We make laser welding equipment for toolmakers and sell it through dealers. They ask for a mobile welder with its own powered arm, because large injection moulds can't be brought to a bench machine.

1. Carry a 1,500 W continuous fibre laser and its cooling. Sites give 220 V single phase from a 63 A IEC 60309 socket, and argon at 3 bar in 6 mm tube, but no water.
2. Put the spot on mould faces 700 to 1,000 mm above the floor, 1.4 m ahead of the cabinet and 1.2 m out from one long side.
3. From there, steer it by a hand control under a stereo microscope: at least 150 x 150 mm across at 25 mm/s, and 90 mm in height.
4. Turn the beam at least 80 degrees to either side for upright walls. Leave 90 mm free under the head for hands and filler wire.
5. Carry a 1 kg camera on the head.
6. Stay put if power fails. A sideways push of 30 N on the arm's end must not swing it. Hand settings need no tools.
7. Not tip at 10 degrees (IEC 61010-1) in any position that the arm can take.
8. Cabinet with fittings: at most 1,150 mm long and 850 mm wide. Arm folded: at most 1,400 mm high. Mass: at most 350 kg.
9. Meet IEC 60825-1 and ISO 11553-1, with a stop in reach of the welder at the microscope.
10. Let the user fill, check and drain coolant without tools.
11. Works cost: at most EUR 28,000, at 200 machines a year.
12. We are a sheet-metal and machining shop without a foundry. Tooling money covers one small plastics mould and one extrusion die. Two fitters assemble.

The designer's answer:

**What the reach costs**

The spot must be 1.4 m ahead of a cabinet that also holds a laser and a chiller. With the arm's upright axis 226 mm behind the door's edge, I need about 1.66 m from axis to spot. Links of 593 mm (shoulder to elbow) and 940 mm (elbow to tip) put the ball joint behind the head 1.49 m out, and the spot 1.84 m out. That leaves room to choose the height.

I estimate 21 kg for the lower link with its elbow drive, 16 kg for the upper link, and 19 kg for the head with camera. At full reach the shoulder sees (21 x 0.40 + 16 x 0.98 + 19 x 1.61) x 9.81 = about 535 N m. That number sizes the shoulder.

A counterweight 0.3 m behind the shoulder would have to weigh 535 / 9.81 / 0.3 = 182 kg, which breaks the mass limit. So the shoulder is driven. A worm gear at 160:1 and 50% efficiency would ask 535 / 80 = 6.7 N m of its motor. A strain wave gear of size 40 at the same ratio and 75% lets a flat frameless motor of 4.6 N m give 4.6 x 160 x 0.75 = 552 N m, all inside a drum 156 mm across. A power-off brake of 4.5 N m on the motor shaft holds 720 N m at the joint.

The elbow needs only about half as much, but it gets the same drive. One set of covers, shafts and hubs then runs at 400 a year, and the fitters learn one joint. The swivel gets no motor, because the welder pushes the arm round by hand. That saves a third drive.

**Keeping it on its wheels**

The chiller stands on the floor plate with the source above it. An outside chiller would be one more thing to push, and I would lose 52 kg of ballast.

Another 30 kg of steel hangs under the floor plate, in three flat bars that one fitter can lift. Without them the machine would tip at about 8.7 degrees. With 40 kg it would weigh 351 kg, which breaks the mass limit.

I set the swivel 165 mm off the middle, toward the far side. With the arm straight out over the near side, its 56 kg has its centre 0.98 m from the swivel. The whole machine's centre then lies (285 x 0.24 - 56 x 0.585) / 341 = 0.10 m inside the wheel line, with the castors turned inward. Over the far side the same sum gives 0.03 m, which is not enough.

Outriggers would cure that, but people forget them and trip over them. Instead a sprung solenoid bolt stops the swivel 25 degrees to the far side while the boom is out. A safety controller reads both joint encoders and the bolt's contacts. It releases the bolt only while the ball is within 650 mm ahead of the axis, and opens the stop circuit if the ball goes more than 400 mm behind it, or beyond 650 ahead before the bolt has dropped.

The swivel turns on a crossed-roller ring, 90 x 210 x 25. It takes the tilting moment in 25 mm of height, where two bearings on a post would need depth in the tower, and its bore passes fibre and cables. Two hand knobs press lined shoes on the flange: 2 x 950 N x 0.4 x 0.0935 m = 71 N m. A push of 30 N on the arm's end asks 45.

**A frame and links without castings**

The frame is 40 x 40 x 3 tube on a 10 mm base plate, all S235, under 1.5 mm sheet skins. The swivel sits on a 20 mm plate. Welding pulls that plate out of flat, so the ring's seat is milled afterwards.

Each link is a pair of 12 mm plates in 6061, 98 mm deep, laser-cut and held apart by spacers and drums. A cast link would need patterns and a foundry. At the windows, even the full 535 N m gives 535,000 x 49 / 1.63 million = 16 MPa in plain bending. The open space between and beside the plates takes the lines, and thin screwed covers close it.

The joint housings are milled from plate. Each output bearing is pressed into its hub by the outer ring, on the bench. Its inner ring then slides onto the cover's spigot with 0.03 mm of play. Left dry, that play over a 150 mm bearing span would give 0.37 mm at the spot, so retaining compound fills it.

The tooling money goes where shape repeats. One ABS mould makes both domes at the arm's tip, and one extruded channel makes both slide bodies.

**The fibre decides the joints' sides**

The fibre is 7 mm thick and may not bend tighter than 100 mm while it moves. A free loop outside each joint would snag on moulds. I lead it up through the swivel in an S of 105 mm radius, then across each joint between the far hub and its cap. There it lies on a printed saddle and ramp whose centres stay two radii apart, so pulling it taut doesn't tighten the bend. Water and argon cross on the near side. All of them hang in loops in the tower, from which the swivel draws slack.

**The head: coarse by hand, fine by motor**

A ball joint levels the head in one movement; three separate hinges would need three locks. Disc springs press the 44 mm ball with 5 kN between a 12 degree steel seat and a 25 degree bronze piston. The seat carries 5 / sin 12 = 24 kN and the piston 5 / sin 25 = 11.8 kN. At a friction of 0.15 and mean levers of about 15 and 16 mm, that is 83 N m of drag, so even with the camera the head should not drop when the knob is slack. The knob drives a wedge that raises the force to 6 kN, for about 100 N m. Ball and seat are hardened and ground, and run dry.

Below the ball come two crossed slides with 12 x 4 ball screws and braked steppers. With the head on its side, a slide lifts at most 19 kg, or 186 N, which asks 0.13 N m of a 0.45 N m motor.

For height, a third slide stood upright would take 100 mm of travel plus 84 of carriage, 14 of stops and 111 of ends and motor: 309 mm. A scissor lift closes to 44 mm between its pivots. Its price is force. Closed, the screw pulls 176 / 44 = 4 times the hung weight, about 405 N, and an estimated 530 N with friction, against 620 N. The 1 mm lead locks itself. 66 mm of screw gives 100 mm of lift.

The beam turns down through a folding mirror, and the microscope looks through the same lens. The whole front rolls in a collar, 90 degrees each way, under a thumb screw.

**Building and tending it**

The frame is welded, milled and coated; then come wheels, steel bars, swivel and deck. Both joints are built on the bench. Chiller and source go in before the links, as ballast. The fibre is laid into open links before covers and caps close them.

Door and side panels lift off. A window in the rear panel leaves the chiller's filler and level glass free, and its drain tap stands out through a hole.

**Check against the brief**

1. Supply: met; 7,600 W / 220 V = 35 A of 63, with argon by a 6 mm push-fit. Cooling isn't shown: the source gives off 5,000 - 1,500 = 3,500 W, and the chiller's maker must state its capacity. Cooling at continuous full power is to be tested.
2. Reach: met; 1.58 m ahead and 1.37 m out from the near side at the links' limit, 1.44 and 1.23 at that of item 7, and the links cover 700 to 1,000 mm of height at the distances asked (with the slide run out and the lift closed, the ball is at most 1.43 m from the shoulder, of 1.57). The far side has full reach only up to 25 degrees.
3. Fine travel: met; 180 x 170 mm at 25 mm/s, and 100 mm high. With the ball held at 1.35 m the field ends 1.44 m ahead and 1.23 m out; centred on 1.4 and 1.2 it would need 1.475 and 1.275, so the buyer must say where it has to lie.
4. Beam turn and clearance: met; 90 degrees each way, 100 mm under the nose and 97 under the hanging shield. The gas nozzle stands in that space, where the welder bends it.
5. Camera: missed until the head has a mount for it, which has still to be worked out. Carrying its weight is to be tested. The shoulder has only 3% in hand on estimated masses. Links and head must be weighed, a stronger motor chosen if they are heavier, and the gear's own torque rating confirmed. With the camera half a metre out, the head on its side and both slides run out, the ball must hold about 60 N m. Springs set to 3.5 kN would give 58, and a slack knob could then drop the head on the welder's hands. So they are set to 5 kN, for 83 N m. Raising the head from its side then takes up to (83 + 60) / 0.4 = about 360 N, pushed 0.4 m from the ball; whether one welder manages that must be tried; if not, the head needs a long handle.
6. Holding: missed at the ball until a rubber boot keeps oil off it. Brakes and self-locking lift meet it by calculation. Swivel and ball are to be tested: both hold by dry friction, 71 N m against 45 and 83 against an estimated 60 with the camera, and oil would spoil either. The boot has still to be worked out: it has 24 mm of neck to seal on, and must follow 45 degrees of swing every way and half a turn either way. Hand settings: met; swivel, ball, roll and shield have knobs or thumb screws.
7. Tipping: missed with the head tilted outward, until the safety controller limits the reach. Castors turned inward bring the wheel line from 0.25 to 0.23 m out, and the cart's own centre lies 0.01 m to the far side. Without the steel bars the machine's centre would be (255 x 0.24 - 56 x 0.585) / 311 = 0.091 m inside the line and 0.60 m up, so about 8.7 degrees. With them it is (285 x 0.24 - 56 x 0.585) / 341 = 0.105 m inside and (255 x 0.46 + 56 x 1.21 + 30 x 0.08) / 341 = 0.55 m up, so about 10.8 degrees. But with the head tilted outward and its slides run out, its 19 kg lie 60 / 186 = 0.32 m beyond the ball, 1.81 m from the swivel and 0.2 m higher. The arm's centre is then (21 x 0.40 + 16 x 0.98 + 19 x 1.81) / 56 = 1.04 m out, and the machine's (285 x 0.24 - 56 x 0.65) / 341 = 0.094 m inside and 0.56 m up, so about 9.5 degrees. The shoulder would see 574 N m there, more than its 552. So the safety controller must also stop the ball 1.35 m from the axis. The spot then still gets 1.44 m ahead and 1.23 m out. With the arm raised as far as that allows, the centre lies (285 x 0.24 - 56 x 0.555) / 341 = 0.109 m inside and 0.60 m up, so about 10.3 degrees. This is still thin, and must be tested with the castors turned inward. Over the far side, with the ball raised 650 mm out and the head tilted outward, it is (285 x 0.22 - 56 x 0.46) / 341 = 0.108 m inside and 0.66 m up, about 9.3 degrees: missed, until the controller releases the bolt only nearer in.
8. Size: met; about 1,005 x 745 mm over glands, eyes and hung pendant, 1,240 mm folded. Mass: to be weighed; the parts come to 341 kg with the steel bars. That leaves 9 kg for cables and hoses, and too little for 20 L of coolant if the chiller's 52 kg are dry. Its maker must say; if so, 361 kg is a miss, and frame or chiller must get lighter.
9. Safety: missed until the lift is covered. Key switch, interlock, emission lamp and two-channel stop are in; conformity is to be tested. The stops are on the console, on the pedal's hood and on the pendant. A pedal gets kicked away, so the pendant has its own stop button in both channels, below the joystick; its case is 186 mm long to take it. The lift's links are guarded on the far side only, and only while the lift is closed. Open, they can crush fingers on both sides, so bellows must cover them over the whole stroke. These have still to be worked out: they must fold into 54 mm, open to 154 and let the leads pass.
10. Coolant: met; the window is 340 x 90 mm, and the tap stands 19 mm out.
11. Cost: not costed; quotes and shop hours must be summed before release. Twin joint drives, the hand swivel, bought rack units and plate links serve it.
12. Shop: met; one mould, one die, no castings. That two fitters can assemble 200 a year isn't shown; a first build must be timed.

One limit stays with purchasing: the source's fibre must allow a 100 mm radius in motion.

The model that follows doesn't yet have the ball's boot, the lift's bellows, the camera's mount or the safety controller's limits at 1.35 m and, over the far side, nearer in than 650 mm. All of these hold up its release.

design.py (build123d, millimetres) builds the pieces and their assembly, and ends with product, the parts list, where each made piece names the folder of its shop programs. Part 1 of 6:

FILE: design.py
"""Mobile fibre laser welder for mould repair: cart, swivel, two-link boom, ball joint, X, Y and Z stages and welding head."""

import math
from collections import defaultdict, namedtuple
from contextlib import contextmanager
from functools import cache

from build123d import *


# ---------------------------------------------------------------- sizes
# Cabinet: x rearward from the door's ears, y to the far side, z up from the floor
sheet, bend_r = 1.5, 1.5
tower_half, tower_depth, deck_z, deck_end = 283, 200, 850, 360
body_half, corner_x, body_end = 302, 258, 945
panel_x = (277, 916)
skirt_z, base_z, base_top = 60, 95, 105
rim_z, rim_top = 722, 812
brow_z, slope_z, slope_run = 735, 792, 58
door_top, door_return, door_ear, door_apex, door_r = 733, 21, 228, -64, 760
arch_z, arch_x, arch_r, house_y = 212, 187, 100, 226
lock_y, lock_z = 258, 693
window_length, window_width, window_up = 356, 52, 38
lid_half, lid_foot, lid_end = 262, 280, 930
lid_screws, lid_post = [(x, 289) for x in (420, 870)], (382, 25)
flap_end, seam_y, seam_gap, seam_lip = 885, -45, 1, 14
flap_mid = (deck_end + flap_end) / 2
handle_at, fitting_pitch = (flap_mid, -205), 56
hinge_xs, hinge_half, hinge_z, hinge_top, hinge_open = [flap_mid + s * 175 for s in (-1, 1)], 30, 9, 16, 100
hinge_screws = [(s * 19, 17) for s in (-1, 1)]
front_bar_x, front_bar_size = 40, (6, 25)
vent_columns, vent_rows, vent_pitch, vent_z = 23, 33, (26, 13), 152
vent_sizes = (9, 8, 7, 6, 5, 4, 3)
latch_inset, latch_z, latch_hole = 104, 688, (38, 52)
latch_travel, panel_pin_inset, panel_pin_y, pin_hole = 8, 120, 272, 7.5
door_pins = [(-5, s * 100) for s in (-1, 1)]
deck_posts = [(90, -190), (90, 240), (340, -190), (345, -15)]
floor_vents = [(215, 435, y, y + 30) for y in range(-45, 156, 50)] + [(x, x + 115, y, y + 36) for x in (412, 539, 666) for y in (-262, 226)]
magnet_z = 714
back_screws = [(s * 256, z) for s in (-1, 1) for z in (141, 391, 641)]
mains_at, gas_at, pedal_at, interlock_at = (276, 190), (-281, 592), (215, 560), (215, 620)
service_window, filler_at, level_at, drain_at = (-165, 175, 410, 500), (-120, 435), (145, 420), (-187, 150)
plug_at, plug_way, pedal_rest, pedal_stop = (1560, 380, 35), (0.6, -0.8, 0), (1130, 430, 0), (150, 0, 130)
switch_at, eye_at, front_eye = (130, 787), (160, 662), (22, 155)
wheel_d, wheel_w, wheel_x, wheel_y, axle_d = 200, 48, 75, 256, 20
caster_at, caster_d, caster_trail = (850, 222), 75, 24
caster_bolts = [(a * 36, b * 27) for a in (-1, 1) for b in (-1, 1)]
ballast_size, ballast_sink, ballast_xs, ballast_ys = (100, 425, 30), 9, (505, 607, 709), (-150, 150)  # flat bars of 10 kg, clear of the floor's vents
ballast_screws = [(x, y) for x in ballast_xs for y in ballast_ys]
tube, tube_wall = 40, 3
front_post, mid_post, rear_post = (160, 200), (340, 242), (885, 242)
seat_z, seat_top, shelf_z, shelf_t = 776, 796, 520, 4
rack_half, rack_holes_y, rack_depth = 220, 232.5, 460  # 19 inch rack, IEC 60297
chiller_h, source_h, ear_inset = 400, 177, 38
duct_half, duct_z, duct_wall = 224, (108, 404), 24
plate_z, plate_t, plate_bolts_z, rivet_head = (125, 715), 4, (190, 695), 1.5
water_z, rack_lead, coil_x, coil_r, coil_turns = 640, (190, 436), 640, 190, 4
pedal_coil, pendant_coil = (800, 640), (470, 115)  # where their spare leads lie
earth_at, bond_at = (270, -140), (270, -90)  # the supply's earth, and that of the loose panels
door_tab, deck_tab, lid_tab, flap_tab, rear_tab, panel_tab = (-25, -60), (295, -45), (420, 0), (420, -90), (-235, 125), (300, 130)

# Electrical plate, seen from the door: name, width, height, depth, places
electrics = {
    "Servo drive": (34, 130, 85, [(-150, 520), (-105, 520)]),
    "Stepper drive": (26, 110, 76, [(-55, 520), (-20, 520), (15, 520)]),
    "Galvo drive": (50, 110, 60, [(68, 520)]),
    "Safety relay": (45, 100, 110, [(135, 520)]),
    "Terminal block": (50, 70, 45, [(-152, 188)]),
    "Breaker": (36, 85, 75, [(-100, 188)]),
    "Laser breaker": (36, 85, 75, [(22, 188)]),
    "Drive breaker": (18, 85, 75, [(60, 188)]),
    "Branch breaker": (18, 85, 75, [(-40, 188)]),
    "Reach monitor": (68, 85, 110, [(135, 188)]),
    "Mains filter": (60, 110, 50, [(-120, 330)]),
    "Contactor": (54, 85, 92, [(-45, 330), (22, 330)]),
    "Logic supply": (40, 125, 114, [(90, 330)]),
    "Drive supply": (63, 125, 114, [(145, 330)]),
    "Shunt regulator": (22, 110, 100, [(-166, 330)]),
    "Arm terminals": (84, 60, 45, [(-135, 660)]),
    "Gas valve": (30, 50, 62, [(161, 660)]),
}
tab_reach = 7
board_size, board_at, board_lift = (160, 100), (60, 658), 8
board_plug_pitch, board_plug_inset, pendant_plug, sector_plug = 31, 8, (72, 5), (72, -22)
board_holes = [(a * 75, b * 45) for a in (-1, 1) for b in (-1, 1)]

# Console and pendant
console_at, console_half, console_wall, console_r = (105, -142, deck_z), 110, 3, 7
console_side = [(6, 3), (112, 3), (140, 75), (113, 153), (73, 153), (0, 22)]
console_cheek, console_round, console_floor = 8, 6, 2
console_bars, console_screw_y, console_hold_y = (24, 96), 60, 20
console_switches = [(94, 72), (94, -72)]
console_glands = (-80, 60)
screen_screws = [(a * 92, b * 56) for a in (-1, 1) for b in (-1, 1)]
holder_x, holder_z, holder_half, holder_depth = 81, (480, 640), 41, 48
holder_screws = [(holder_x + s * 52, z) for s in (-1, 1) for z in (533, 597)]
pendant_size, pendant_depth = (76, 186), 40
pendant_buttons, pendant_stop, stick_y = [(-15, 48), (15, 48), (0, 20)], (0, -76), -36
stick_screws = [(a * 18, stick_y + b * 18) for a in (-1, 1) for b in (-1, 1)]
pendant_face_screws = [(s * x, y) for x, y in ((22, 2), (23, 61)) for s in (-1, 1)]
pendant_screws = [(a * 32, b * 84) for a in (-1, 1) for b in (-1, 1)]

# Swivel
arm_x, arm_y, shoulder_z = 226, 165, 992
ring_d, ring_bore, ring_h, ring_inner_r, ring_outer_r = 210, 90, 25, 56, 93.5  # crossed-roller ring RU148
ring_holes, ring_sink, ring_bolt_sink = 12, 2, 8.6
foot_d, foot_top, flange_d, flange_top = 150, 851, 198, 830
pedestal_bolt_z, pedestal_pins = 824, [(-45, 0), (50, -25)]
pedestal_bolts = [(a * 25, b * 22) for a in (-1, 1) for b in (-1, 1)]
knob_r, knob_angles, knob_h = 118, (205, 335), 32
shoe_t, shoe_w, lining_t, lining_w, toe_r, needle_h = 15, 40, 2, 25, 88, 4
neck_t, neck_start, heel_r, heel_w, heel_bolt_y = 3, 134, 174, 18, 11
loom_x, loom_way, loom_notch_h, feedback_way, pedestal_bevel = 32, 24, 62, (50, -88), 2
swivel_range, stop_r, lip_r, lip_z = 175, 80, 86, (842, 847.5)
finger_bolts, finger_z, stop_half, stop_y = [(-25, -123), (25, -123)], flange_top + 1, 35, (-138, -108)
far_sector, cam_r, lock_angle, lock_r, bolt_w, bolt_stroke = 25, 104, 305, (110, 180), 10, 6
lock_bolts = [(r, s * 21.5) for r in (120, 170) for s in (-1, 1)]
gland_at, gland_bore, gland_hole, gland_pitch = (150, 58), 36, 40, 40
hose_bore, hose_flare, hose_weight_at = 24, 8, (105, -80, 180)
rest_at, rest_size, deck_rest_h, arm_rest_h = (92, 168), 44, 35, 48

# Shoulder and elbow: z along the axis toward the near side
drum_r, drum_half, cover_z, beam_z, beam_t, cap_d, cap_z, cap_t = 78, 45, 50, 51, 12, 170, 119, 4
hub_z, hub_flange_z, post_z = beam_z + beam_t, 76, 96
spline_d, spline_half, spline_bolt_r, spline_bolts = 135, 12, 60, 12  # strain wave gear, size 40
stator_d, stator_z, stack_z, lead_way = 104, (13, 52), (18, 44), (13, 61)
cover_bolt_r, hub_bolt_r, boss_bolt_r, wave_bolt_r, brake_bolt_r, lid_bolt_r, post_bolt_r = 72, 70, 24, 26, 26, 37, 10
spigot_d, spigot_bore, bearing_d, bearing_z = 80, 68, 110, (67, 83)  # deep groove ball bearing 6916
seal_d, seal_bore, inner_seal_d, inner_seal_bore, inner_seal_z = 125, 115, 95, 85, (84, 89)
spigot_play = 0.03  # the inner ring slides on, and is bonded
seal_lead = 0.8
shim_t = 1  # picked from 0.8 to 1.2 to take up the bearings' end play
encoder_screws = [(-17, 0), (17, 0)]
hatch_z, hatch_size = -102, (56, 48)
hatch_screws = [(hatch_z + a * 18, b * 22) for a in (-1, 1) for b in (-1, 1)]
hatch_vents = [(-20, 0), (20, 0), (0, -24), (0, 24)]

# Links: x along the link from its joint, y across its thickness
lower_angle, upper_angle = 62.2, 162.2
elbow_at, lower_mid, lower_end = (576, 140), 29, 660
upper_mid, upper_length = -23, 940
beam_half, side_w, side_flat, side_r = 49, 114, 21, 30
scallop_r, cover_start = 87, 56
elbow_foot = (-98, 84, -122, -50)
elbow_bolts = [(x, -104) for x in (-76, -24, 60)]
lower_front_screws = [66 + 54 * k for k in range(8)]
lower_back_start, lower_back_screws = 120, [132 + 72 * k for k in range(8)]
upper_screws = [110 + 100 * k for k in range(9)]
lower_spacers, upper_spacers, spacer_bolt = (175,), (100, 560), 28
lower_windows, upper_windows = ((200, 310), (330, 470)), ((195, 275), (295, 385), (405, 535), (700, 775), (795, 870))
junction_x, junction_half, junction_screws = 633, 46, [(-52, 0), (52, 0)]
tip_d, tip_bore, tip_bolt_r, tip_bolt_angles = 102, 64, 41, (105, 155, 205, 255)
dome_screws = [(20, -18), (20, 18)]
tip_gland_x, upper_rest_x = 830, 705

# The fibre's guides, on the far side; radii are those of its centre line
fibre_d, fibre_r, riser_r, fibre_z = 7, 100, 105, -97
trough_w, trough_wall, trough_rim = 8, 2.5, 3
riser_start, plug_slot, plug_slot_d = (-4, 22), [(-1, 30), (19, 53)], 29  # the slot passes the fibre's plug of 28
riser_screws, riser_relief = [(-2, 64), (-16, 62)], (-4, 44, 24, 18)
shoulder_saddle_at, shoulder_saddle_screws = (-38, -38.5), [(3, -104), (67, -104)]
shoulder_ramp_at, shoulder_ramp_screws = (162, -66), [(124, 4), (150, 4)]
elbow_saddle_at, elbow_saddle_screws = (548, 104), [(574, 22), (608, 42)]
elbow_ramp_at, elbow_ramp_screw, fibre_clip_at = (147.5, -124), (135, -46), (175, -38)
lower_reliefs, upper_reliefs = [(76, -18, 36), (645, 88, 38)], [(64, -58, 40)]

# Ball joint
ball_d, ball_reach, socket_lean, socket_d, socket_top, socket_bolt_r, knob_z = 44, 101, 22, 62, 61, 26.5, 32
neck_d, neck_z = 16, -46
seat_angle, piston_angle, mouth_z, piston_cup, piston_top = 12, 25, -9, 14.5, knob_z - 3.5
drag_bore, drag_d, drag_t, drag_h, drag_count = 20.4, 40, 2.25, 2.65, 3  # disc springs DIN 2093 A 40, 3.15 high when free
plug_bridge, plug_boss, pressure_t, drag_thread, drag_screw_length = 5, 7, 4.5, (10, 1), 12
knob_thread = (6, 0.75)
wedge_angle, wedge_length, wedge_t, wedge_w = 18, 32, 13, 12

# Head: from the ball's centre, along the cabinet's axes
ball_plate_z, ball_plate_size = (-74, -58), 70
collar_screw_r, collar_t = 17.5, 5
collar_gap, stud_pin_z, stud_pin_length = 0.8, -67, 50
ball_plate_screws = [(a * 17, b * 25) for a in (-1, 1) for b in (-1, 1)]
x_length, y_length, x_carriage, y_carriage = 278, 268, 172, 219
slide_half, slide_wall_h, slide_floor, end_size, end_t, mount_t, hood_length = 28, 36, 7, 60, 8, 44, 56
screw_z, screw_lead, table_z, carriage_half, bumper_h = 35, 4, 64, 42, 7
slide_end_screws = [(s * 25, z) for s in (-1, 1) for z in (10, 30)]
hood_screws = [(s * 24.5, 46) for s in (-1, 1)]
block_xs, block_half, block_holes = (-24, 24), 23, [(a * 7.5, b * 14) for a in (-1, 1) for b in (-1, 1)]  # two blocks MGW12C
block_screws = [(x + a, b) for x in block_xs for a, b in block_holes]
table_screws = [(a * 20, b * 27) for a in (-1, 1) for b in (-1, 1)]
motor_screws = [(a * 15.5, b * 15.5) for a in (-1, 1) for b in (-1, 1)]  # NEMA 17
saddle_size, saddle_t = 90, 14
saddle_screws = [(a * 39, b * 39) for a in (-1, 1) for b in (-1, 1)]
y_floor = ball_plate_z[0] - 2 * table_z - 2 * saddle_t
pivot_x, pivot_z, link_span, link_rise, link_w, link_t = -186, -223, 176, 44, 32, 6
cheek_y, lift_stroke, lift_screw_z, lift_rod_y = 34, 66, -257, 19
link_play, bush_d, thrust_d, pivot_spring_h = 1.2, 10, 22, 0.8  # a bronze washer fills each play, and a disc spring presses the link on it
tie_x, tie_z = (-76, -26), (-238.5, -233.5)
cheek_screws = [(-160, -218), (-100, -218)]
pivot_screws = [(pivot_x, s * 15) for s in (-1, 1)]
lift_wall_x, lift_end_x, lift_foot_y, lift_foot_h, lift_sensor_at = (-106, -96), (4, 14), 30, 10, (-12, -272)
guard_y, guard_t, guard_screws = 53, 3, [(-150, -199.5), (-40, -199.5)]
box_x, box_z, box_half, beam_level, fibre_level = (-230, 14), (-370, -284), 38, -306, -330
front_cover_screws = [(x, z) for x in (-223, -128) for z in (-289, -365)]
rear_cover_screws = [(-114, -292), (-114, -345), (-78, -292), (-68, -292), (-78, -345), (8, -299), (8, -364)]
flute_w, rear_flutes = 6.5, [((x, -299), (x, -353)) for x in (-47, -29, -11)]
front_flutes = [((x0, z), (x1, z)) for (x0, x1), z in zip(((-202, -171), (-213, -158), (-213, -140), (-196, -140), (-184, -140)), range(-302, -360, -13))]
front_flutes += [((-138, -296), (-138, -315)), ((-213, -339), (-198, -354))]
upright_t, dial_z, dial_d = 16, -215, 52
upright_screws = [(s * 30, z) for s in (-1, 1) for z in (-295, -359)]
collar_end, collar_bolt_r, roll_d, roll_groove, roll_pin_r, tube_bolt_r = 44, 34, 36, 26, 21.5, 28.5
lens_x, mirror_x, mirror_z, mirror_half = -355, (-386, -320), (-340, -245), 33
adjusters, adjuster_seat, adjuster_length = [(-11, -280), (11, -280), (11, -312)], 3, 20
mirror_gap, mirror_spring = 0.5, (0.8, 6.4, 8, 11)  # wire, outside, fitted and free length
mirror_plate_screws = [(s * 28, z) for s in (-1, 1) for z in (-252, -333)]
lamp_box_x, lamp_box_z, lamp_box_y, lamp_box_wall = (box_x[0], -134), (box_z[0], -296), 66, 8
port_y, lamp_port, spot_ports, spot_splay, gas_port, inlet_z = 52.5, -311, (-325, -339), (12, -8), -355, -348
shield_pivot = (-392, -350)
barrel_d, barrel_length, lens_z, nose_h, focus = 50, 100, -70, 12, 100
lens_t, glass_z, glass_t, glass_seal = 6, -90, 2, 1.2  # the O-ring's cord of 1.5 is squeezed to 1.2
clear_d, lens_d, glass_d, shutter_d = 38, 42, 40, 44  # the microscope's two paths, 16 wide and 22 apart, pass whole
barrel_thread, nose_thread, optic_pitch, dichroic_size = 44, 46, 1, (58, 42, 2)

PITCH = {3: 0.5, 4: 0.7, 5: 0.8, 6: 1, 8: 1.25, 10: 1.5, 12: 1.75}
CLEAR = {3: 3.4, 4: 4.5, 5: 5.5, 6: 6.6, 8: 9, 10: 11, 12: 13}
HEAD = {3: 5.5, 4: 7, 5: 8.5, 6: 10, 8: 13, 10: 16}
SINK = {3: 6, 4: 8, 5: 9.5, 6: 11, 8: 14, 10: 18}
pilot_d = 3.2  # for ST4.2 screws in sheet

# ---------------------------------------------------------------- features
X, Y, Z, NX, NY, NZ = (1, 0, 0), (0, 1, 0), (0, 0, 1), (-1, 0, 0), (0, -1, 0), (0, 0, -1)
ADD, CUT, KEEP = Mode.ADD, Mode.SUBTRACT, Mode.INTERSECT
FOOT = (Align.CENTER, Align.CENTER, Align.MIN)


def at_x(x, points):
    return [(x, y, z) for y, z in points]


def at_y(y, points):
    return [(x, y, z) for x, z in points]


def at_z(z, points):
    return [(x, y, z) for x, y in points]


def polar(r, angle):
    return r * math.cos(math.radians(angle)), r * math.sin(math.radians(angle))


def ring(r, count, start=0):
    return [polar(r, start + 360 * k / count) for k in range(count)]


def square(pitch):
    return [(a * pitch / 2, b * pitch / 2) for a in (-1, 1) for b in (-1, 1)]


def shifted(points, dx, dy):
    return [(x + dx, y + dy) for x, y in points]


def both(half):
    """A closed outline from its half at positive second coordinates."""
    return [*half, *((p[0], -p[1], *p[2:]) for p in reversed(half) if p[1])]


def toward(point, way, x_dir=None):
    """A place at point whose z axis lies along way."""
    return Location(Plane(origin=point, x_dir=x_dir or (Y if abs(Vector(way).normalized().X) > 0.99 else Vector(X) - Vector(way).normalized() * Vector(way).normalized().X), z_dir=way))


def path(points, closed):
    """Lines through points (x, y), with an arc at each (x, y, radius)."""
    corners, runs = [Vector(p[0], p[1]) for p in points], []
    for k, p in enumerate(corners):
        r = points[k][2] if len(points[k]) > 2 else 0
        if not r:
            runs.append((p, None, p))
            continue
        a, b = (corners[k - 1] - p).normalized(), (corners[(k + 1) % len(corners)] - p).normalized()
        half = math.acos(a.dot(b)) / 2
        runs.append((p + a * (r / math.tan(half)), p + (a + b).normalized() * (r / math.sin(half) - r), p + b * (r / math.tan(half))))
    edges = []
    for k, (start, middle, end) in enumerate(runs):
        if middle is not None:
            edges.append(Edge.make_three_point_arc(start, middle, end))
        if (closed or k + 1 < len(runs)) and (runs[(k + 1) % len(runs)][0] - end).length > 1e-6:
            edges.append(Edge.make_line(end, runs[(k + 1) % len(runs)][0]))
    return edges


def outline(points, holes=()):
    """A sketch inside points, less round holes (x, y, diameter)."""
    return Face(Wire(path(points, True)), [Wire.make_circle(d / 2, Plane((x, y, 0))) for x, y, d in holes])


def rect(x0, x1, y0, y1, r=0):
    return outline([(x0, y0, r), (x1, y0, r), (x1, y1, r), (x0, y1, r)])


def clipped(x0, x1, y0, y1, c):
    return outline([(x0 + c, y0), (x1 - c, y0), (x1, y0 + c), (x1, y1 - c), (x1 - c, y1), (x0 + c, y1), (x0, y1 - c), (x0, y0 + c)])


def obround(a, b, d):
    """A slot of width d between two centres."""
    run = Vector(*b) - Vector(*a)
    return Pos(Vector(*a)) * Rot(0, 0, math.degrees(math.atan2(run.Y, run.X))) * rect(-d / 2, run.length + d / 2, -d / 2, d / 2, d / 2)


def band(centre, r0, r1, a0, a1):
    """The part of a ring between two angles."""
    at = lambda r, a: Vector(*centre) + Vector(*polar(r, a))
    return Face(Wire([*(Edge.make_three_point_arc(at(r, a0), at(r, (a0 + a1) / 2), at(r, a1)) for r in (r0, r1)), *(Edge.make_line(at(r0, a), at(r1, a)) for a in (a0, a1))]))


def folds(points, r, t):
    """Both faces of a bent strip: one through points, the other t to its left; r is the inside radius."""
    near, far = [], []
    for k, p in enumerate(points):
        ways = [(Vector(*b[:2]) - Vector(*a[:2])).normalized() for a, b in zip(points[max(k - 1, 0):k + 1], points[max(k - 1, 0) + 1:k + 2])]
        left = sum((Vector(-w.Y, w.X) for w in ways), Vector()).normalized()
        q = Vector(*p[:2]) + left * (t / left.dot(Vector(-ways[0].Y, ways[0].X)))
        inside = p[2] if len(p) > 2 else r
        radii = (0, 0) if len(ways) == 1 else (inside + t, inside) if ways[0].cross(ways[1]).Z > 0 else (inside, inside + t)
        near.append((*p[:2], radii[0]))
        far.append((q.X, q.Y, radii[1]))
    return near, far


def bent(points, r=bend_r, t=sheet):
    """The section of a bent strip."""
    near, far = folds(points, r, t)
    return outline(near + far[::-1])


def prism(sketch, axis, a, b, mode=ADD):
    """Extrudes from a to b along an axis; the sketch is (x, y) for Z, (x, z) for Y and (y, z) for X."""
    plane = {Z: Plane.XY.offset(a), Y: Plane.XZ.offset(-a), X: Plane.YZ.offset(a)}[axis]
    extrude(plane * sketch, amount=b - a, dir=axis, mode=mode)


def block(x0, x1, y0, y1, z0, z1, mode=ADD):
    with Locations(((x0 + x1) / 2, (y0 + y1) / 2, (z0 + z1) / 2)):
        Box(abs(x1 - x0), abs(y1 - y0), abs(z1 - z0), mode=mode)


def rods(points, way, d, length, mode=ADD):
    with Locations(*(toward(p, way) for p in points)):
        Cylinder(d / 2, length, align=FOOT, mode=mode)


def turned(profile, mode=ADD, at=Location()):
    """Revolves (radius, z) points about z."""
    add(at * Solid.revolve(Plane.XZ * outline(profile), 360, Axis.Z), mode=mode)


def holes(points, way, d, depth):
    rods(points, way, d, depth, CUT)


def drilled(points, way, d, depth):
    """A blind hole that ends in the drill's point."""
    for p in points:
        turned([(0, 0), (d / 2, 0), (d / 2, depth), (0, depth + 0.3 * d)], CUT, toward(p, way))


def tapped(points, way, m, depth):
    """A blind thread over its deeper tap drill."""
    holes(points, way, m, depth)
    holes(points, way, m - PITCH[m], depth + 2 * PITCH[m])


def counterbored(points, way, m, depth, sink):
    holes(points, way, CLEAR[m], depth)
    holes(points, way, SINK[m], sink)


def countersunk(points, way, m, depth):
    holes(points, way, CLEAR[m], depth)
    with Locations(*(toward(p, way) for p in points)):
        Cone(1.12 * m + 0.05, CLEAR[m] / 2, 1.12 * m + 0.05 - CLEAR[m] / 2, align=FOOT, mode=CUT)


def lead_in(at, way, d, size):
    """The chamfer at a bore's mouth."""
    turned([(0, 0), (d / 2 + size, 0), (d / 2, size), (0, size)], CUT, toward(at, way))


def skin(points, plane, depth, trims):
    """A bent strip along plane's normal whose face is trimmed by solids, with all edges square to the sheet."""
    faces = [Face.extrude(plane * edge, plane.z_dir * depth) for edge in path(folds(points, bend_r, sheet)[0], False)]
    shell = Shell(Shell(faces).cut(*trims).faces())
    middle = shell.bounding_box().center()
    first = shell.faces().sort_by(SortBy.AREA)[-1]
    add(Solid.thicken(shell, -sheet if first.normal_at().dot(first.position_at(0.5, 0.5) - middle) > 0 else sheet))


def hexagon(flats):
    return outline(ring(flats / math.sqrt(3), 6))


def swept(points, radii, d):
    """A bendable stem along points, with an arc of each radius at the corners."""
    corners, edges, here = [Vector(p) for p in points], [], Vector(points[0])
    for before, p, after, r in zip(corners, corners[1:], corners[2:], radii):
        a, b = (before - p).normalized(), (after - p).normalized()
        half = math.acos(a.dot(b)) / 2
        start, end = p + a * (r / math.tan(half)), p + b * (r / math.tan(half))
        edges += [Edge.make_line(here, start), Edge.make_three_point_arc(start, p + (a + b).normalized() * (r / math.sin(half) - r), end)]
        here = end
    add(Solid.sweep(Face(Wire.make_circle(d / 2, Plane(origin=points[0], z_dir=corners[1] - corners[0]))), Wire([*edges, Edge.make_line(here, corners[-1])])))


# ---------------------------------------------------------------- frame
inner_half, tower_inner, inner_end = body_half - sheet, tower_half - sheet, body_end - sheet
rail_z = rim_top - sheet - tube
rack_x, plate_x = rear_post[0] + tube / 2 + rivet_head, mid_post[0] - tube / 2 - rivet_head - plate_t
rack_levels = [z for floor, h in ((base_top, chiller_h), (shelf_z + shelf_t, source_h)) for z in (floor + ear_inset, floor + h - ear_inset)]
panel_mid, panel_half = sum(panel_x) / 2, (panel_x[1] - panel_x[0]) / 2
panel_pins = [(panel_mid + a * (panel_half - panel_pin_inset), s * panel_pin_y) for s in (-1, 1) for a in (-1, 1)]
knob_places, heel_bolts = [polar(knob_r, a) for a in knob_angles], [(heel_r, s * heel_bolt_y) for s in (-1, 1)]
heel_places = [tuple(Vector(*q).rotate(Axis.Z, a))[:2] for a in knob_angles for q in heel_bolts]
lock_places = [tuple(Vector(*q).rotate(Axis.Z, lock_angle))[:2] for q in lock_bolts]
ring_z, outer_ring_holes = seat_top - ring_sink, ring(ring_outer_r, ring_holes, 180 / ring_holes)
foot_bolts = [polar(ring_inner_r, a) for a in (0, 30, 120, 180, 210, 240, 300, 330)]  # eight of the inner ring's holes, clear of the fibre's slot and of the post under it
slope = Plane(origin=(0, 0, slope_z), x_dir=Y, z_dir=(1, 0, -1))  # z into the brow, y up its slope


@cache
def make_base_plate():
    with BuildPart() as p:
        prism(outline(both([(door_apex + 4, 0, door_r - 20), (3, house_y), (arch_x + sheet, house_y), (arch_x + sheet, tower_inner), (tower_depth + 1, tower_inner), (corner_x + 1, inner_half), (inner_end, inner_half, 3)])), Z, base_z, base_top)
        for s in (-1, 1):
            block(wheel_x - 20, wheel_x + 20, s * (house_y - 56), s * house_y, base_z, base_top, CUT)
            holes(at_z(base_z, shifted(caster_bolts, caster_at[0], s * caster_at[1])), Z, 8, 10)
            holes([(front_eye[0], s * front_eye[1], base_z)], Z, CLEAR[12], 10)
        holes(at_z(base_z, door_pins + panel_pins), Z, 5.97, 10)
        holes(at_z(base_z, ballast_screws), Z, 8, 10)
        holes(at_z(base_z, [earth_at, bond_at]), Z, 6, 10)
        for vent in floor_vents:
            prism(rect(*vent, 10), Z, base_z, base_top, CUT)
    return p.part


@cache
def make_front_bar():
    t, h = front_bar_size
    with BuildPart() as p:
        block(0, t, -house_y, house_y, -h, 0)
        holes([(0, 0, -h / 2)], X, 8, t)
    return p.part


@cache
def make_ballast_bar():
    """It hangs under the base plate at z = 0."""
    w, length, t = ballast_size
    with BuildPart() as p:
        block(-w / 2, w / 2, -length / 2, length / 2, -t, 0)
        counterbored([(0, y, -t) for y in ballast_ys], Z, 8, t, ballast_sink)
    return p.part


@cache
def make_wheel_axle():
    r = (axle_d - 0.05) / 2
    with BuildPart() as p:
        turned([(0, -61.5), (19.5, -61.5), (20, -61), (20, -2), (14, -2), (14, 0), (r, 0), (r, wheel_w + 0.5), (r - 0.5, wheel_w + 1), (0, wheel_w + 1)])
        tapped([(0, 0, wheel_w + 1)], NZ, 8, 16)
    return p.part


def square_tube(length):
    prism(rect(-tube / 2, tube / 2, -tube / 2, tube / 2, 2 * tube_wall), Z, 0, length)
    prism(rect(tube_wall - tube / 2, tube / 2 - tube_wall, tube_wall - tube / 2, tube / 2 - tube_wall, tube_wall), Z, 0, length, CUT)
    holes([(0, tube / 2, length / 2)], NY, 5, tube_wall)  # vent


@cache
def make_front_post():
    with BuildPart() as p:
        square_tube(seat_z - base_top)
    return p.part


@cache
def make_middle_post():
    with BuildPart() as p:
        square_tube(seat_z - base_top)
        holes([(-tube / 2, 0, z - base_top) for z in plate_bolts_z], X, 9, tube_wall)
    return p.part


def rear_post_part(side):
    with BuildPart() as p:
        square_tube(rail_z + tube - base_top)
        holes([(tube / 2, side * (rack_holes_y - rear_post[1]), z - base_top) for z in rack_levels], NX, 9, tube_wall)
    return p.part


@cache
def make_near_rear_post():
    return rear_post_part(-1)


@cache
def make_far_rear_post():
    return rear_post_part(1)


@cache
def make_top_rail():
    with BuildPart() as p:
        square_tube(rear_post[0] - mid_post[0] - tube)
    return p.part


@cache
def make_rear_rail():
    with BuildPart() as p:
        square_tube(2 * rear_post[1] - tube)
    return p.part


@cache
def make_eye_boss():
    length = tower_inner - front_post[1] - tube / 2
    with BuildPart() as p:
        turned([(0, 0), (14.5, 0), (15, 0.5), (15, length - 0.5), (14.5, length), (0, length)])
        tapped([(0, 0, length)], NZ, 12, 22)
    return p.part


@cache
def make_seat_plate():
    """The ring's seat is milled once the frame is welded; under it the turning ring runs free."""
    edge = mid_post[1] + tube / 2
    rear_lobe = [(deck_end, 5), (405, 5, 10), (405, 125, 10), (deck_end, 145)]
    front_lobe = [(70, 135), (50, 118, 10), (50, 60, 10), (70, 45)]
    with BuildPart() as p:
        prism(outline([(70, -222, 10), (190, -222, 10), (190, -edge, 10), (deck_end, -edge), *rear_lobe, (deck_end, 278), (70, 278, 10), *front_lobe]), Z, seat_z, seat_top)
        prism(rect(110, 320, -175, -25, 20), Z, seat_z, seat_top, CUT)
        for d, depth in ((ring_d + 0.06, ring_sink), (162, ring_sink + 1), (130, 20)):
            holes([(arm_x, arm_y, seat_top)], NZ, d, depth)
        holes([(*gland_at, seat_z)], Z, 44, 20)
        for d, points in ((8, outer_ring_holes + knob_places + heel_places), (10, finger_bolts), (6, lock_places)):
            holes(at_z(seat_z, shifted(points, arm_x, arm_y)), Z, d, 20)
        holes(at_z(seat_z, [*deck_posts, lid_post]), Z, 7, 20)
    return p.part


@cache
def make_shelf():
    """Its front is cut back to the rack units, for their hoses and leads."""
    x0, x1, y, front = mid_post[0] + tube / 2, rear_post[0] - tube / 2, mid_post[1] - tube / 2, rack_x - rack_depth
    with BuildPart() as p:
        prism(outline(both([(front, y - 10, 20), (x0, y - 10), (x0, y + 34), (x1, y + 34), (x1, y), (x1 + 34, y)])), Z, shelf_z, shelf_z + shelf_t)
        prism(rect(front + 60, x1 - 50, -150, 150, 30), Z, shelf_z, shelf_z + shelf_t, CUT)
    return p.part


# ---------------------------------------------------------------- cabinet skins
def tower_side(side):
    outer, flange_x = side * tower_half, door_return
    with BuildPart() as p:
        prism(outline([(flange_x + 5, arch_z), (arch_x, arch_z, arch_r), (arch_x, skirt_z), (tower_depth, skirt_z), (tower_depth, deck_z, 3), (slope_run, deck_z, 12), (0, slope_z, 12), (0, brow_z),
                       (flange_x + 5, brow_z)]), Y, outer - side * sheet, outer)
        prism(bent([(flange_x + 5, outer), (flange_x, outer), (flange_x, outer - side * 42)][::side]), Z, arch_z + 3, brow_z - 2.5)
        holes([(flange_x, side * lock_y, lock_z)], X, 8.7, sheet)
        holes(at_y(outer, [eye_at]), (0, -side, 0), 13, sheet)
        if side < 0:
            holes(at_y(outer, [switch_at]), Y, 22.5, sheet)
            holes(at_y(outer, holder_screws), Y, pilot_d, sheet)
    return p.part


@cache
def make_near_tower_side():
    return tower_side(-1)


@cache
def make_far_tower_side():
    return tower_side(1)


door_bulge = door_apex + door_r * (math.hypot(door_apex, door_ear) / door_ear - 1)
rest_screws = [(0, -14), (0, 14)]
console_lead = (268, -82)
console_holds = [(x, s * console_hold_y) for x in console_bars for s in (-1, 1)]


@cache
def make_deck():
    start, r, ear = 8, 10.5, door_ear + 2
    up, low = start * math.sqrt(2), (door_bulge - 1) * math.sqrt(2)
    with BuildPart() as p:
        prism(bent([(tower_depth, deck_z), (slope_run, deck_z), (start, slope_z + start)], r), Y, -tower_inner, tower_inner)
        for s in (-1, 1):
            prism(bent([(start, slope_z + start), (0, slope_z), (0, brow_z)], r), Y, s * ear, s * tower_inner)
        tongue = door_ear + 0.4
        edges = [Edge.make_three_point_arc((-tongue, -1.5), (0, low), (tongue, -1.5)), *path([(tongue, -1.5), (tongue, up), (-tongue, up), (-tongue, -1.5)], False)]
        extrude(slope * Face(Wire(edges)), amount=sheet, dir=slope.z_dir)
        block(tower_depth, tower_depth + 3, 5 - lid_half, lid_half - 5, deck_z - sheet, deck_z)
        prism(bent([(lid_foot, rim_top + 0.8), (lid_half, deck_z), (-lid_half, deck_z), (-lid_foot, rim_top + 0.8)]), X, tower_depth + 3, deck_end)
        extrude(slope * rect(-window_length / 2, window_length / 2, window_up - window_width / 2, window_up + window_width / 2, window_width / 2), amount=sheet, dir=slope.z_dir, mode=CUT)
        holes([(arm_x, arm_y, deck_z)], NZ, foot_d + 3, sheet)
        holes(at_z(deck_z, shifted(knob_places, arm_x, arm_y)), NZ, 23, sheet)
        holes(at_z(deck_z, shifted(console_holds, *console_at[:2])), NZ, 5, sheet)
        holes([(*gland_at, deck_z)], NZ, gland_hole, sheet)
        holes([(*console_lead, deck_z)], NZ, 16, sheet)
        holes(at_z(deck_z, shifted(square(gland_pitch), *gland_at) + shifted(rest_screws, *rest_at)), NZ, pilot_d, sheet)
    return p.part


@cache
def make_deck_post():
    with BuildPart() as p:
        turned([(0, 0), (7, 0), (7.5, 0.5), (7.5, deck_z - sheet - seat_top), (0, deck_z - sheet - seat_top)])
        tapped([(0, 0, 0)], Z, 6, 12)
    return p.part


@cache
def make_brow():
    with BuildPart() as p:
        skin([(0, door_ear), (door_apex, 0, door_r - sheet), (0, -door_ear)], Plane.XY.offset(brow_z), slope_z - brow_z, [slope * Solid.make_box(600, 300, 100, Plane((-300, -150, sheet + 0.1 - 100)))])
    return p.part


@cache
def make_window():
    with BuildPart() as p:
        prism(rect(-window_length / 2 - 7, window_length / 2 + 7, -window_width / 2 - 7, window_width / 2 + 7, window_width / 2 + 7), Z, 0, 3)
    return p.part


@cache
def make_door():
    with BuildPart() as p:
        prism(bent([(door_return, tower_half), (0, tower_half), (0, door_ear), (door_apex, 0, door_r - sheet), (0, -door_ear), (0, -tower_half), (door_return, -tower_half)]), Z, base_top + 1, door_top)
        for s in (-1, 1):
            prism(outline([(-10, s * (door_ear - 2.6)), (door_return, s * (door_ear - 11.3)), (door_return, s * tower_half), (-10, s * tower_half)]), Z, base_top, arch_z, CUT)
        holes([(0, s * lock_y, lock_z) for s in (-1, 1)], X, 19.2, sheet)
    return p.part


@cache
def make_door_foot():
    with BuildPart() as p:
        prism(rect(door_apex, 8, -125, 125, 5), Z, base_top + 1, base_top + 1 + sheet)
        rods([(door_bulge + door_r, 0, base_top)], Z, 2 * (door_r - sheet), 5, KEEP)
        holes(at_z(base_top, door_pins), Z, pin_hole, 5)
    return p.part


@cache
def make_wheel_guard():
    with BuildPart() as p:
        prism(bent([(door_return, arch_z), (arch_x, arch_z, arch_r), (arch_x, base_top)]), Y, (house_y - tower_inner) / 2, (tower_inner - house_y) / 2)
    return p.part


@cache
def make_wheel_wall():
    with BuildPart() as p:
        prism(outline([(3, base_top), (arch_x + sheet, base_top), (arch_x + sheet, arch_z + sheet, arch_r + sheet), (3, arch_z + sheet)]), Y, -sheet / 2, sheet / 2)
        holes([(wheel_x, -sheet / 2, wheel_d / 2)], Y, 41, sheet)
    return p.part


corner_line = [(tower_depth, -tower_half), (corner_x, -body_half)]


@cache
def make_front_corner():
    with BuildPart() as p:
        prism(bent([*corner_line, (panel_x[0] - 1, -body_half)]), Z, (skirt_z - rim_z) / 2, (rim_z - skirt_z) / 2)
    return p.part


def rear_corner(side, way, d):
    with BuildPart() as p:
        prism(bent([(panel_x[1] + 1, side * body_half), (body_end, side * body_half), (body_end, side * 250)][::-side]), Z, skirt_z, rim_z)
        holes(at_x(body_end, [q for q in back_screws if q[0] * side > 0]), NX, pilot_d, sheet)
        holes([(body_end, *way)], NX, d, sheet)
    return p.part


@cache
def make_near_rear_corner():
    return rear_corner(-1, gas_at, 20.5)


@cache
def make_far_rear_corner():
    return rear_corner(1, mains_at, 32.5)


@cache
def make_sill():
    with BuildPart() as p:
        prism(bent([(-body_half, base_top - 0.5), (-body_half, base_z - 2), (22 - body_half, skirt_z)]), X, -panel_half - 0.5, panel_half + 0.5)
    return p.part


@cache
def make_rim():
    with BuildPart() as p:
        prism(bent([*corner_line, (body_end, -body_half), (body_end, 0)]), Z, (rim_z - rim_top) / 2, (rim_top - rim_z) / 2)
    return p.part


@cache
def make_panel_stop():
    with BuildPart() as p:
        prism(rect(-150, 150, -18, 18, 3), Z, 0, sheet)
        holes([(0, s * (rim_z - magnet_z), 0) for s in (-1, 1)], Z, 10.1, sheet)
    return p.part


@cache
def make_top_frame():
    with BuildPart() as p:
        prism(outline(both([(rear_post[0] - 14, 228, 10), (deck_end + 1, 228), (deck_end + 1, 273), (tower_depth + 1, 273), (tower_depth + 1, tower_inner), (corner_x + 1, inner_half), (inner_end, inner_half, 3)])), Z, rim_top - sheet, rim_top)
        holes(at_z(rim_top, lid_screws), NZ, pilot_d, sheet)
    return p.part


fitting_screws = [(0, -fitting_pitch / 2), (0, fitting_pitch / 2)]


@cache
def make_lid():
    """The far half of the top and a strip behind the flap; a lip stiffens it under the hinges."""
    z, seam, strip = rim_top + sheet, seam_y + seam_gap / 2, flap_end + seam_gap
    with BuildPart() as p:
        prism(bent([(298, z), (lid_foot, z), (lid_half, deck_z), (seam + 5, deck_z)]), X, deck_end + 1, lid_end - 5)
        prism(bent([(seam + 5, deck_z), (seam, deck_z), (seam, deck_z - seam_lip)]), X, deck_end + 1, strip - 3)
        prism(bent([(seam + 5, deck_z), (-lid_half, deck_z), (-lid_foot, rim_top + 0.8)]), X, strip, lid_end - 5)
        prism(bent([(lid_end, deck_z - 5), (lid_end, deck_z), (lid_end - 5, deck_z)]), Y, 3 - lid_half, lid_half - 3)
        prism(outline([(3 - lid_half, deck_z - 5), (4 - lid_foot, rim_top), (lid_foot - 4, rim_top), (lid_half - 3, deck_z - 5)]), X, lid_end - sheet, lid_end)
        holes(at_z(z, lid_screws), NZ, 5, sheet)
        holes([(x + a, seam_y + b, deck_z) for x in hinge_xs for a, b in hinge_screws], NZ, pilot_d, sheet)
    return p.part


@cache
def make_flap():
    """Its sloping edge rests on the top frame."""
    seam = seam_y - seam_gap / 2
    with BuildPart() as p:
        prism(bent([(seam, deck_z - seam_lip), (seam, deck_z), (-lid_half, deck_z), (-lid_foot, rim_top + 0.7)]), X, deck_end + 1, flap_end)
        holes([(x + a, seam_y - b, deck_z) for x in hinge_xs for a, b in hinge_screws], NZ, pilot_d, sheet)
        holes([(handle_at[0] + b, handle_at[1] + a, deck_z) for a, b in fitting_screws], NZ, pilot_d, sheet)
    return p.part


def vent_row(k):
    """Height, hole size and hole places of one row; the holes grow finer upward."""
    count = vent_columns - k % 2
    return vent_z + k * vent_pitch[1], vent_sizes[k * len(vent_sizes) // vent_rows], [(i - (count - 1) / 2) * vent_pitch[0] for i in range(count)]


@cache
def make_vent_panel():
    low, top, w = base_top + 6, rim_z - 1, panel_half - 5
    vents = [(x, z, d) for z, d, xs in map(vent_row, range(vent_rows)) for x in xs]
    latches = [Wire(path([(s * (panel_half - latch_inset) + a * latch_hole[0] / 2, latch_z + b * latch_hole[1] / 2) for a, b in ((-1, -1), (1, -1), (1, 1), (-1, 1))], True)) for s in (-1, 1)]
    with BuildPart() as p:
        for s in (-1, 1):
            prism(bent([(s * w, 0), (s * panel_half, 0), (s * panel_half, 15)][::s]), Z, low, top)
        prism(bent([(0, low), (0, base_top), (38, base_top)]), X, -w, w)
        holes([(s * (panel_half - panel_pin_inset), body_half - panel_pin_y, base_top) for s in (-1, 1)], Z, pin_hole, sheet)
        field = outline([(-w, low), (w, low), (w, top), (-w, top)], vents)
        prism(Face(field.outer_wire(), [*field.inner_wires(), *latches]), Y, 0, sheet)
    return p.part


@cache
def make_rear_panel():
    """Its window leaves the chiller's filler, display and level glass free."""
    slots = [Wire(path([(y - 38, z - 4, 4), (y + 38, z - 4, 4), (y + 38, z + 4, 4), (y - 38, z + 4, 4)], True)) for y in range(-132, 133, 88) for z in range(duct_z[0] + duct_wall + 8, duct_z[1] - duct_wall - 5, 11)]
    with BuildPart() as p:
        prism(Face(rect(-263, 263, base_z, rim_z - 1, 4).outer_wire(), slots), X, body_end, body_end + sheet)
        prism(rect(*service_window, 10), X, body_end, body_end + sheet, CUT)
        holes(at_x(body_end, back_screws), X, 5, sheet)
        holes(at_x(body_end, [pedal_at, interlock_at]), X, 16.2, sheet)
        holes(at_x(body_end, [drain_at]), X, 22, sheet)
        holes(at_x(body_end, [mains_at]), X, 46, sheet)
    return p.part


# ---------------------------------------------------------------- electrics, console and pendant
plate_ways = [(-gland_at[1], water_z), rack_lead]


def tab_holes(name):
    return [(0, s * (electrics[name][1] / 2 + tab_reach)) for s in (-1, 1)]


@cache
def make_electrical_plate():
    half = mid_post[1] + tube / 2
    with BuildPart() as p:
        prism(rect(-half, half, *plate_z, 6), Z, -plate_t, 0)
        holes([(s * mid_post[1], z, 0) for s in (-1, 1) for z in plate_bolts_z], NZ, 7, plate_t)
        holes(at_z(0, plate_ways), NZ, 56, plate_t)
        holes([(x + a, y + b, 0) for name, unit in electrics.items() for x, y in unit[3] for a, b in tab_holes(name)], NZ, 4, plate_t)
        holes(at_z(0, shifted(board_holes, *board_at)), NZ, 4.2, plate_t)
    return p.part


@cache
def make_main_board():
    with BuildPart() as p:
        prism(rect(-board_size[0] / 2, board_size[0] / 2, -board_size[1] / 2, board_size[1] / 2), Z, 0, 1.6)
        holes(at_z(0, board_holes), Z, 3.2, 1.6)
    return p.part


def face_plane(a, b, x_dir):
    """The console's face between two corners of its side outline, z outward."""
    (x0, z0), (x1, z1) = console_side[a], console_side[b]
    return Plane(origin=((x0 + x1) / 2, 0, (z0 + z1) / 2), x_dir=x_dir, z_dir=(z1 - z0, 0, x0 - x1))


screen_plane, gland_plane, reset_plane = face_plane(4, 5, NY), face_plane(1, 2, Y), face_plane(2, 3, Y)
console_top = console_side[3][1]


console_room, bar_z = console_half - console_cheek, console_side[0][1] + console_floor
console_screws = [(x, s * console_screw_y) for x in console_bars for s in (-1, 1)]

def short_of(a, b, gap):
    """The point of the side outline that lies gap past corner a, on the way to b."""
    start, end = Vector(*console_side[a]), Vector(*console_side[b])
    return tuple(start + (end - start).normalized() * gap)[:2]


@cache
def make_console_hood():
    with BuildPart() as p:
        prism(bent([short_of(2, 3, 2.5), *console_side[3:], short_of(0, 5, 3)], console_r - console_wall, console_wall), Y, -console_room, console_room)
        extrude(screen_plane * rect(-86.5, 86.5, -51.5, 51.5, 2), amount=-console_wall, mode=CUT)
        holes([screen_plane.from_local_coords(s) for s in screen_screws], -screen_plane.z_dir, 3.6, console_wall)
        holes(at_z(console_top, console_switches), NZ, 16.5, console_wall)
        holes([reset_plane.origin], -reset_plane.z_dir, 16.2, console_wall)
    return p.part


def console_cheek_part(side):
    with BuildPart() as p:
        prism(outline([(*q, console_r) for q in console_side]), Y, *(side * console_room, side * console_half)[::side])
        fillet(p.faces().sort_by(Axis.Y)[-(side > 0)].edges(), console_round)
    return p.part


@cache
def make_near_console_cheek():
    return console_cheek_part(-1)


@cache
def make_far_console_cheek():
    return console_cheek_part(1)


@cache
def make_console_bar():
    with BuildPart() as p:
        block(-5, 5, -console_room, console_room, 0, 10)
        holes([(0, s * y, 0) for s in (-1, 1) for y in (console_screw_y, console_hold_y)], Z, 4, 10)
    return p.part


@cache
def make_console_base():
    with BuildPart() as p:
        prism(bent([short_of(0, 1, 4), console_side[1], short_of(2, 1, 0.5)], console_floor, console_floor), Y, 0.5 - console_room, console_room - 0.5)
        holes(at_z(bar_z, console_screws + console_holds), NZ, 5, console_floor)
        holes([gland_plane.from_local_coords((y, 10)) for y in console_glands], -gland_plane.z_dir, 16.5, console_floor)
    return p.part


@cache
def make_pendant_holder():
    (z0, z1), w, d = holder_z, holder_half, holder_depth
    with BuildPart() as p:
        block(5 - w, w - 5, -sheet, 0, z0 + 5, z1)
        prism(rect(-w - 17, w + 17, z0 + 46, z1 - 36, 3), Y, -sheet, 0)
        prism(bent([(w - 11, -d), (w, -d), (w, 0), (-w, 0), (-w, -d), (11 - w, -d)]), Z, z0 + 5, z0 + 43)
        prism(bent([(w - 7, -d), (w, -d), (w, 0), (-w, 0), (-w, -d), (7 - w, -d)]), Z, z1 - 30, z1)
        prism(bent([(-d, z0), (0, z0), (0, z0 + 5)]), X, 5 - w, w - 5)
        holes(at_y(0, shifted(holder_screws, -holder_x, 0)), NY, 5, sheet)
    return p.part


def pendant_outline():
    w, h = pendant_size[0] / 2, pendant_size[1] / 2
    side = [(w, -h, 8), (w, -28, 20), (w - 6, -6, 20), (w - 6, 18, 20), (w, 40, 20), (w, h, 8)]
    return outline(side + [(-x, y, r) for x, y, r in reversed(side)])


@cache
def make_pendant_case():
    with BuildPart() as p:
        prism(pendant_outline(), Z, 0, pendant_depth)
        prism(rect(-27, 27, -86, 84, 7), Z, 0, pendant_depth - 5, CUT)
        holes(at_z(pendant_depth, [*pendant_buttons, pendant_stop]), NZ, 16, 5)
        holes([(0, stick_y, pendant_depth)], NZ, 34, 5)
        holes(at_z(pendant_depth, stick_screws + pendant_face_screws), NZ, 3, 5)
        holes([(0, pendant_size[1] / 2, 18)], NY, 16, 9)
        tapped(at_z(0, pendant_screws), Z, 3, 7)
    return p.part


@cache
def make_pendant_lid():
    with BuildPart() as p:
        prism(pendant_outline(), Z, -2.5, 0)
        countersunk(at_z(-2.5, pendant_screws), Z, 3, 2.5)
    return p.part


# ---------------------------------------------------------------- swivel
ring_top = ring_z + ring_h
pedestal_h, lead_z = shoulder_z - foot_top, 28
shoe_z = flange_top + lining_t
knob_foot = shoe_z + shoe_t + needle_h
# The cam covers the sector lock's bolt while the boom points more than far_sector to the far side
cam_angles = (lock_angle + far_sector + math.degrees(math.asin(bolt_w / 2 / cam_r)), lock_angle + swivel_range + 6)


def cam_gap():
    """Where the foot's flange is cut back, so that the bolt can drop."""
    a, b = cam_angles
    cam = outline([(0, 0), *(polar(2 * cam_r, a + (b - a) * k / 3) for k in range(4))])
    gap = (Face(Wire.make_circle(cam_r + 10), [Wire.make_circle(flange_d / 2)]) - cam).face()
    return gap.fillet_2d(2.6, gap.vertices().sort_by_distance((0, 0, 0))[:2])


@cache
def make_swivel_foot():
    r = ring_bore / 2 - 0.02
    with BuildPart() as p:
        turned([(0, ring_top - 5), (r - 0.5, ring_top - 5), (r, ring_top - 4.5), (r, ring_top), (72, ring_top), (72, ring_top + 1), (cam_r, ring_top + 1), (cam_r, flange_top), (foot_d / 2, flange_top),
                (foot_d / 2, lip_z[0]), (lip_r, lip_z[0]), (lip_r, lip_z[1]), (foot_d / 2, lip_z[1]), (foot_d / 2, foot_top - 1), (foot_d / 2 - 1, foot_top), (0, foot_top)])
        prism(cam_gap(), Z, ring_top, flange_top, CUT)
        tapped(at_z(ring_top, foot_bolts), Z, 8, 21)
        counterbored(at_z(ring_top - 5, pedestal_bolts), Z, 10, 60, pedestal_bolt_z - ring_top + 5)
        holes(at_z(foot_top, [(0, -lead_z), (loom_x, 0)]), NZ, loom_way, 60)
        prism(obround(*plug_slot, plug_slot_d), Z, ring_top - 5, foot_top, CUT)
        tapped(at_z(foot_top, riser_screws), NZ, 4, 8)
        holes([(0, stop_r, lip_z[1])], NZ, 5.97, lip_z[1] - ring_top)
        drilled(at_z(foot_top, pedestal_pins), NZ, 5.97, 8)
    return p.part


@cache
def make_swivel_shoe():
    """Its heel is bolted solid. A thin, wide neck lets the toe press its lining down, and keeps it from moving sideways."""
    heel, top, neck = (heel_r - heel_w / 2, heel_r + heel_w / 2), shoe_z + shoe_t, shoe_z + neck_t
    with BuildPart() as p:
        prism(outline([(toe_r, shoe_z), (heel[0], shoe_z, 6.5), (heel[0], seat_top), (heel[1], seat_top), (heel[1], neck), (neck_start, neck, 6.5), (neck_start, top), (toe_r, top)]), Y, -shoe_w / 2, shoe_w / 2)
        holes(at_z(seat_top, [(knob_r, 0), *heel_bolts]), Z, CLEAR[8], top - seat_top)
    return p.part


@cache
def make_swivel_knob():
    """A set screw makes it fast to the socket screw that runs through it."""
    with BuildPart() as p:
        turned([(4.05, 0), (10, 0), (10, 4), (21, 4), (22, 5), (22, knob_h - 1), (21, knob_h), (4.05, knob_h)])
        holes([(0, 0, knob_h / 2 + 2)], X, 6, 23)
    return p.part


@cache
def make_stop_post():
    with BuildPart() as p:
        block(-stop_half, stop_half, *stop_y, seat_top, finger_z)
        holes(at_z(seat_top, finger_bolts), Z, CLEAR[10], finger_z - seat_top)
    return p.part


@cache
def make_stop_finger():
    half = [(4, 3 - stop_r), (4, -5 - stop_r, 3), (15, stop_y[1], 5), (stop_half, stop_y[1], 3), (stop_half, stop_y[0], 3)]
    with BuildPart() as p:
        prism(outline(half + [(-q[0], *q[1:]) for q in reversed(half)]), Z, finger_z, finger_z + 10)
        holes(at_z(finger_z, finger_bolts), Z, CLEAR[10], 10)
    return p.part


def rest_block(height):
    with BuildPart() as p:
        prism(clipped(-rest_size / 2, rest_size / 2, -rest_size / 2, rest_size / 2, 1.5), Z, 0, height)
        holes(at_z(height, rest_screws), NZ, 4.5, height)
        holes(at_z(height, rest_screws), NZ, 9, height - 18)
        tapped([(0, 0, height)], NZ, 8, 22)
    return p.part


@cache
def make_deck_rest():
    return rest_block(deck_rest_h)


@cache
def make_arm_rest():
    return rest_block(arm_rest_h)


# ---------------------------------------------------------------- shoulder and elbow
spline_holes = ring(spline_bolt_r, spline_bolts, 180 / spline_bolts)


def lead_channel(z0, z1):
    """The way of the motor's leads, from its end turns past the stack."""
    w, r = lead_way
    prism(rect(-w / 2, w / 2, -r, 20 - r, w / 2), Z, z0, z1, CUT)


def drum(foot_y):
    """The drum's bores and threads, the same at both joints."""
    holes([(0, foot_y, lead_z)], Y, 14.5, -foot_y - 45)
    holes([(0, foot_y, lead_z)], Y, 16, 12)
    holes([(0, 0, -drum_half)], Z, spline_d + 0.04, drum_half + spline_half)
    holes([(0, 0, drum_half)], NZ, spline_d + 0.04, 3)
    holes([(0, 0, drum_half)], NZ, stator_d + 0.06, drum_half - stack_z[0])
    holes([(0, 0, spline_half)], Z, 96, stack_z[0] - spline_half)
    lead_in((0, 0, -drum_half), Z, spline_d + 0.04, 1)
    lead_in((0, 0, drum_half), NZ, spline_d + 0.04, 0.5)
    lead_in((0, 0, drum_half - 3), NZ, stator_d + 0.06, 1)
    lead_channel(stack_z[0], drum_half)
    counterbored(at_z(drum_half - 3, spline_holes), NZ, 6, drum_half, 7)
    for s in (-1, 1):
        holes([(0, 0, s * drum_half)], (0, 0, s), 2 * drum_r + 2, 10)
        tapped(at_z(s * drum_half, ring(cover_bolt_r, 6)), (0, 0, -s), 4, 9)


@cache
def make_shoulder_housing():
    x0, x1, relief_h, relief_depth = riser_relief
    with BuildPart() as p:
        rods([(0, 0, -drum_half)], Z, 2 * drum_r, 2 * drum_half)
        block(-drum_r, drum_r, -pedestal_h, 0, -drum_half, drum_half)
        prism(clipped(-drum_r, drum_r, -cover_z, cover_z, pedestal_bevel), Y, -pedestal_h, -40)
        drum(-pedestal_h)
        tapped(at_y(-pedestal_h, [(x, -y) for x, y in pedestal_bolts]), Y, 10, 21)
        drilled(at_y(-pedestal_h, [(x, -y) for x, y in pedestal_pins]), Y, 6.02, 10)
        drilled([(-drum_r, hatch_z, 15)], X, 24, drum_r)
        tapped(at_x(-drum_r, hatch_screws), X, 3, 6)
        prism(rect(x0, x1, -pedestal_h - 20, relief_h - pedestal_h, 10.5), Z, -cover_z, relief_depth - cover_z, CUT)
        prism(obround((loom_x, 0), (drum_r, 0), loom_way), Y, -pedestal_h, loom_notch_h - pedestal_h, CUT)
        holes([(*feedback_way, cover_z)], NZ, 10, cover_z)
        tapped(at_z(-cover_z, shoulder_saddle_screws), Z, 4, 8)
    return p.part


@cache
def make_hatch():
    with BuildPart() as p:
        prism(rect(-hatch_size[1] / 2, hatch_size[1] / 2, -hatch_size[0] / 2, hatch_size[0] / 2, 3), Z, 0, 2)
        holes(at_z(0, shifted(hatch_screws, -hatch_z, 0)), Z, 3.4, 2)
        holes(at_z(0, hatch_vents), Z, 2.5, 2)
    return p.part


end_screws = [(-85, -30), (-85, 30)]


@cache
def make_elbow_housing():
    (x0, x1, y0, y1), blend_r = elbow_foot, 10.5
    blend_x = math.sqrt((drum_r + blend_r) ** 2 - (y1 + blend_r) ** 2)
    with BuildPart() as p:
        rods([(0, 0, -drum_half)], Z, 2 * drum_r, 2 * drum_half)
        prism(rect(x0, x1, y0, y1), Z, -beam_z, beam_z)
        for s in (-1, 1):
            prism(outline([(0, 0), (s * blend_x, y1 + blend_r), (s * blend_x, y1), (0, y1)]), Z, -drum_half, drum_half)
            holes([(s * blend_x, y1 + blend_r, -drum_half)], Z, 2 * blend_r, 2 * drum_half)  # the cutter's radius
            tapped(at_z(s * beam_z, elbow_bolts), (0, 0, -s), 10, 20)
        drum(y0)
        tapped(at_x(x1, end_screws), NX, 4, 10)
    return p.part


spigot_end, brake_z, brake_flat, brake_hub_z, shaft_end = bearing_z[1], (64, 102), 6, 86, 104


def cover_part(inside):
    r, s, pilot = (spigot_d - spigot_play) / 2, seal_bore / 2, spline_d / 2 - 0.03
    with BuildPart() as p:
        turned([(53, drum_half - 2.5), (pilot - 0.5, drum_half - 2.5), (pilot, drum_half - 2), (pilot, drum_half), (drum_r, drum_half), (drum_r, cover_z), (s, cover_z), (s, 59), (s - 0.7, 59.7),
                (44.5, 59.7), (44.5, bearing_z[0]), (r, bearing_z[0]), (r, spigot_end - 0.5), (r - 0.5, spigot_end), (spigot_bore / 2, spigot_end), *inside, (53, 55)])
        countersunk(at_z(cover_z, ring(cover_bolt_r, 6)), NZ, 4, cover_z - drum_half)
    return p.part
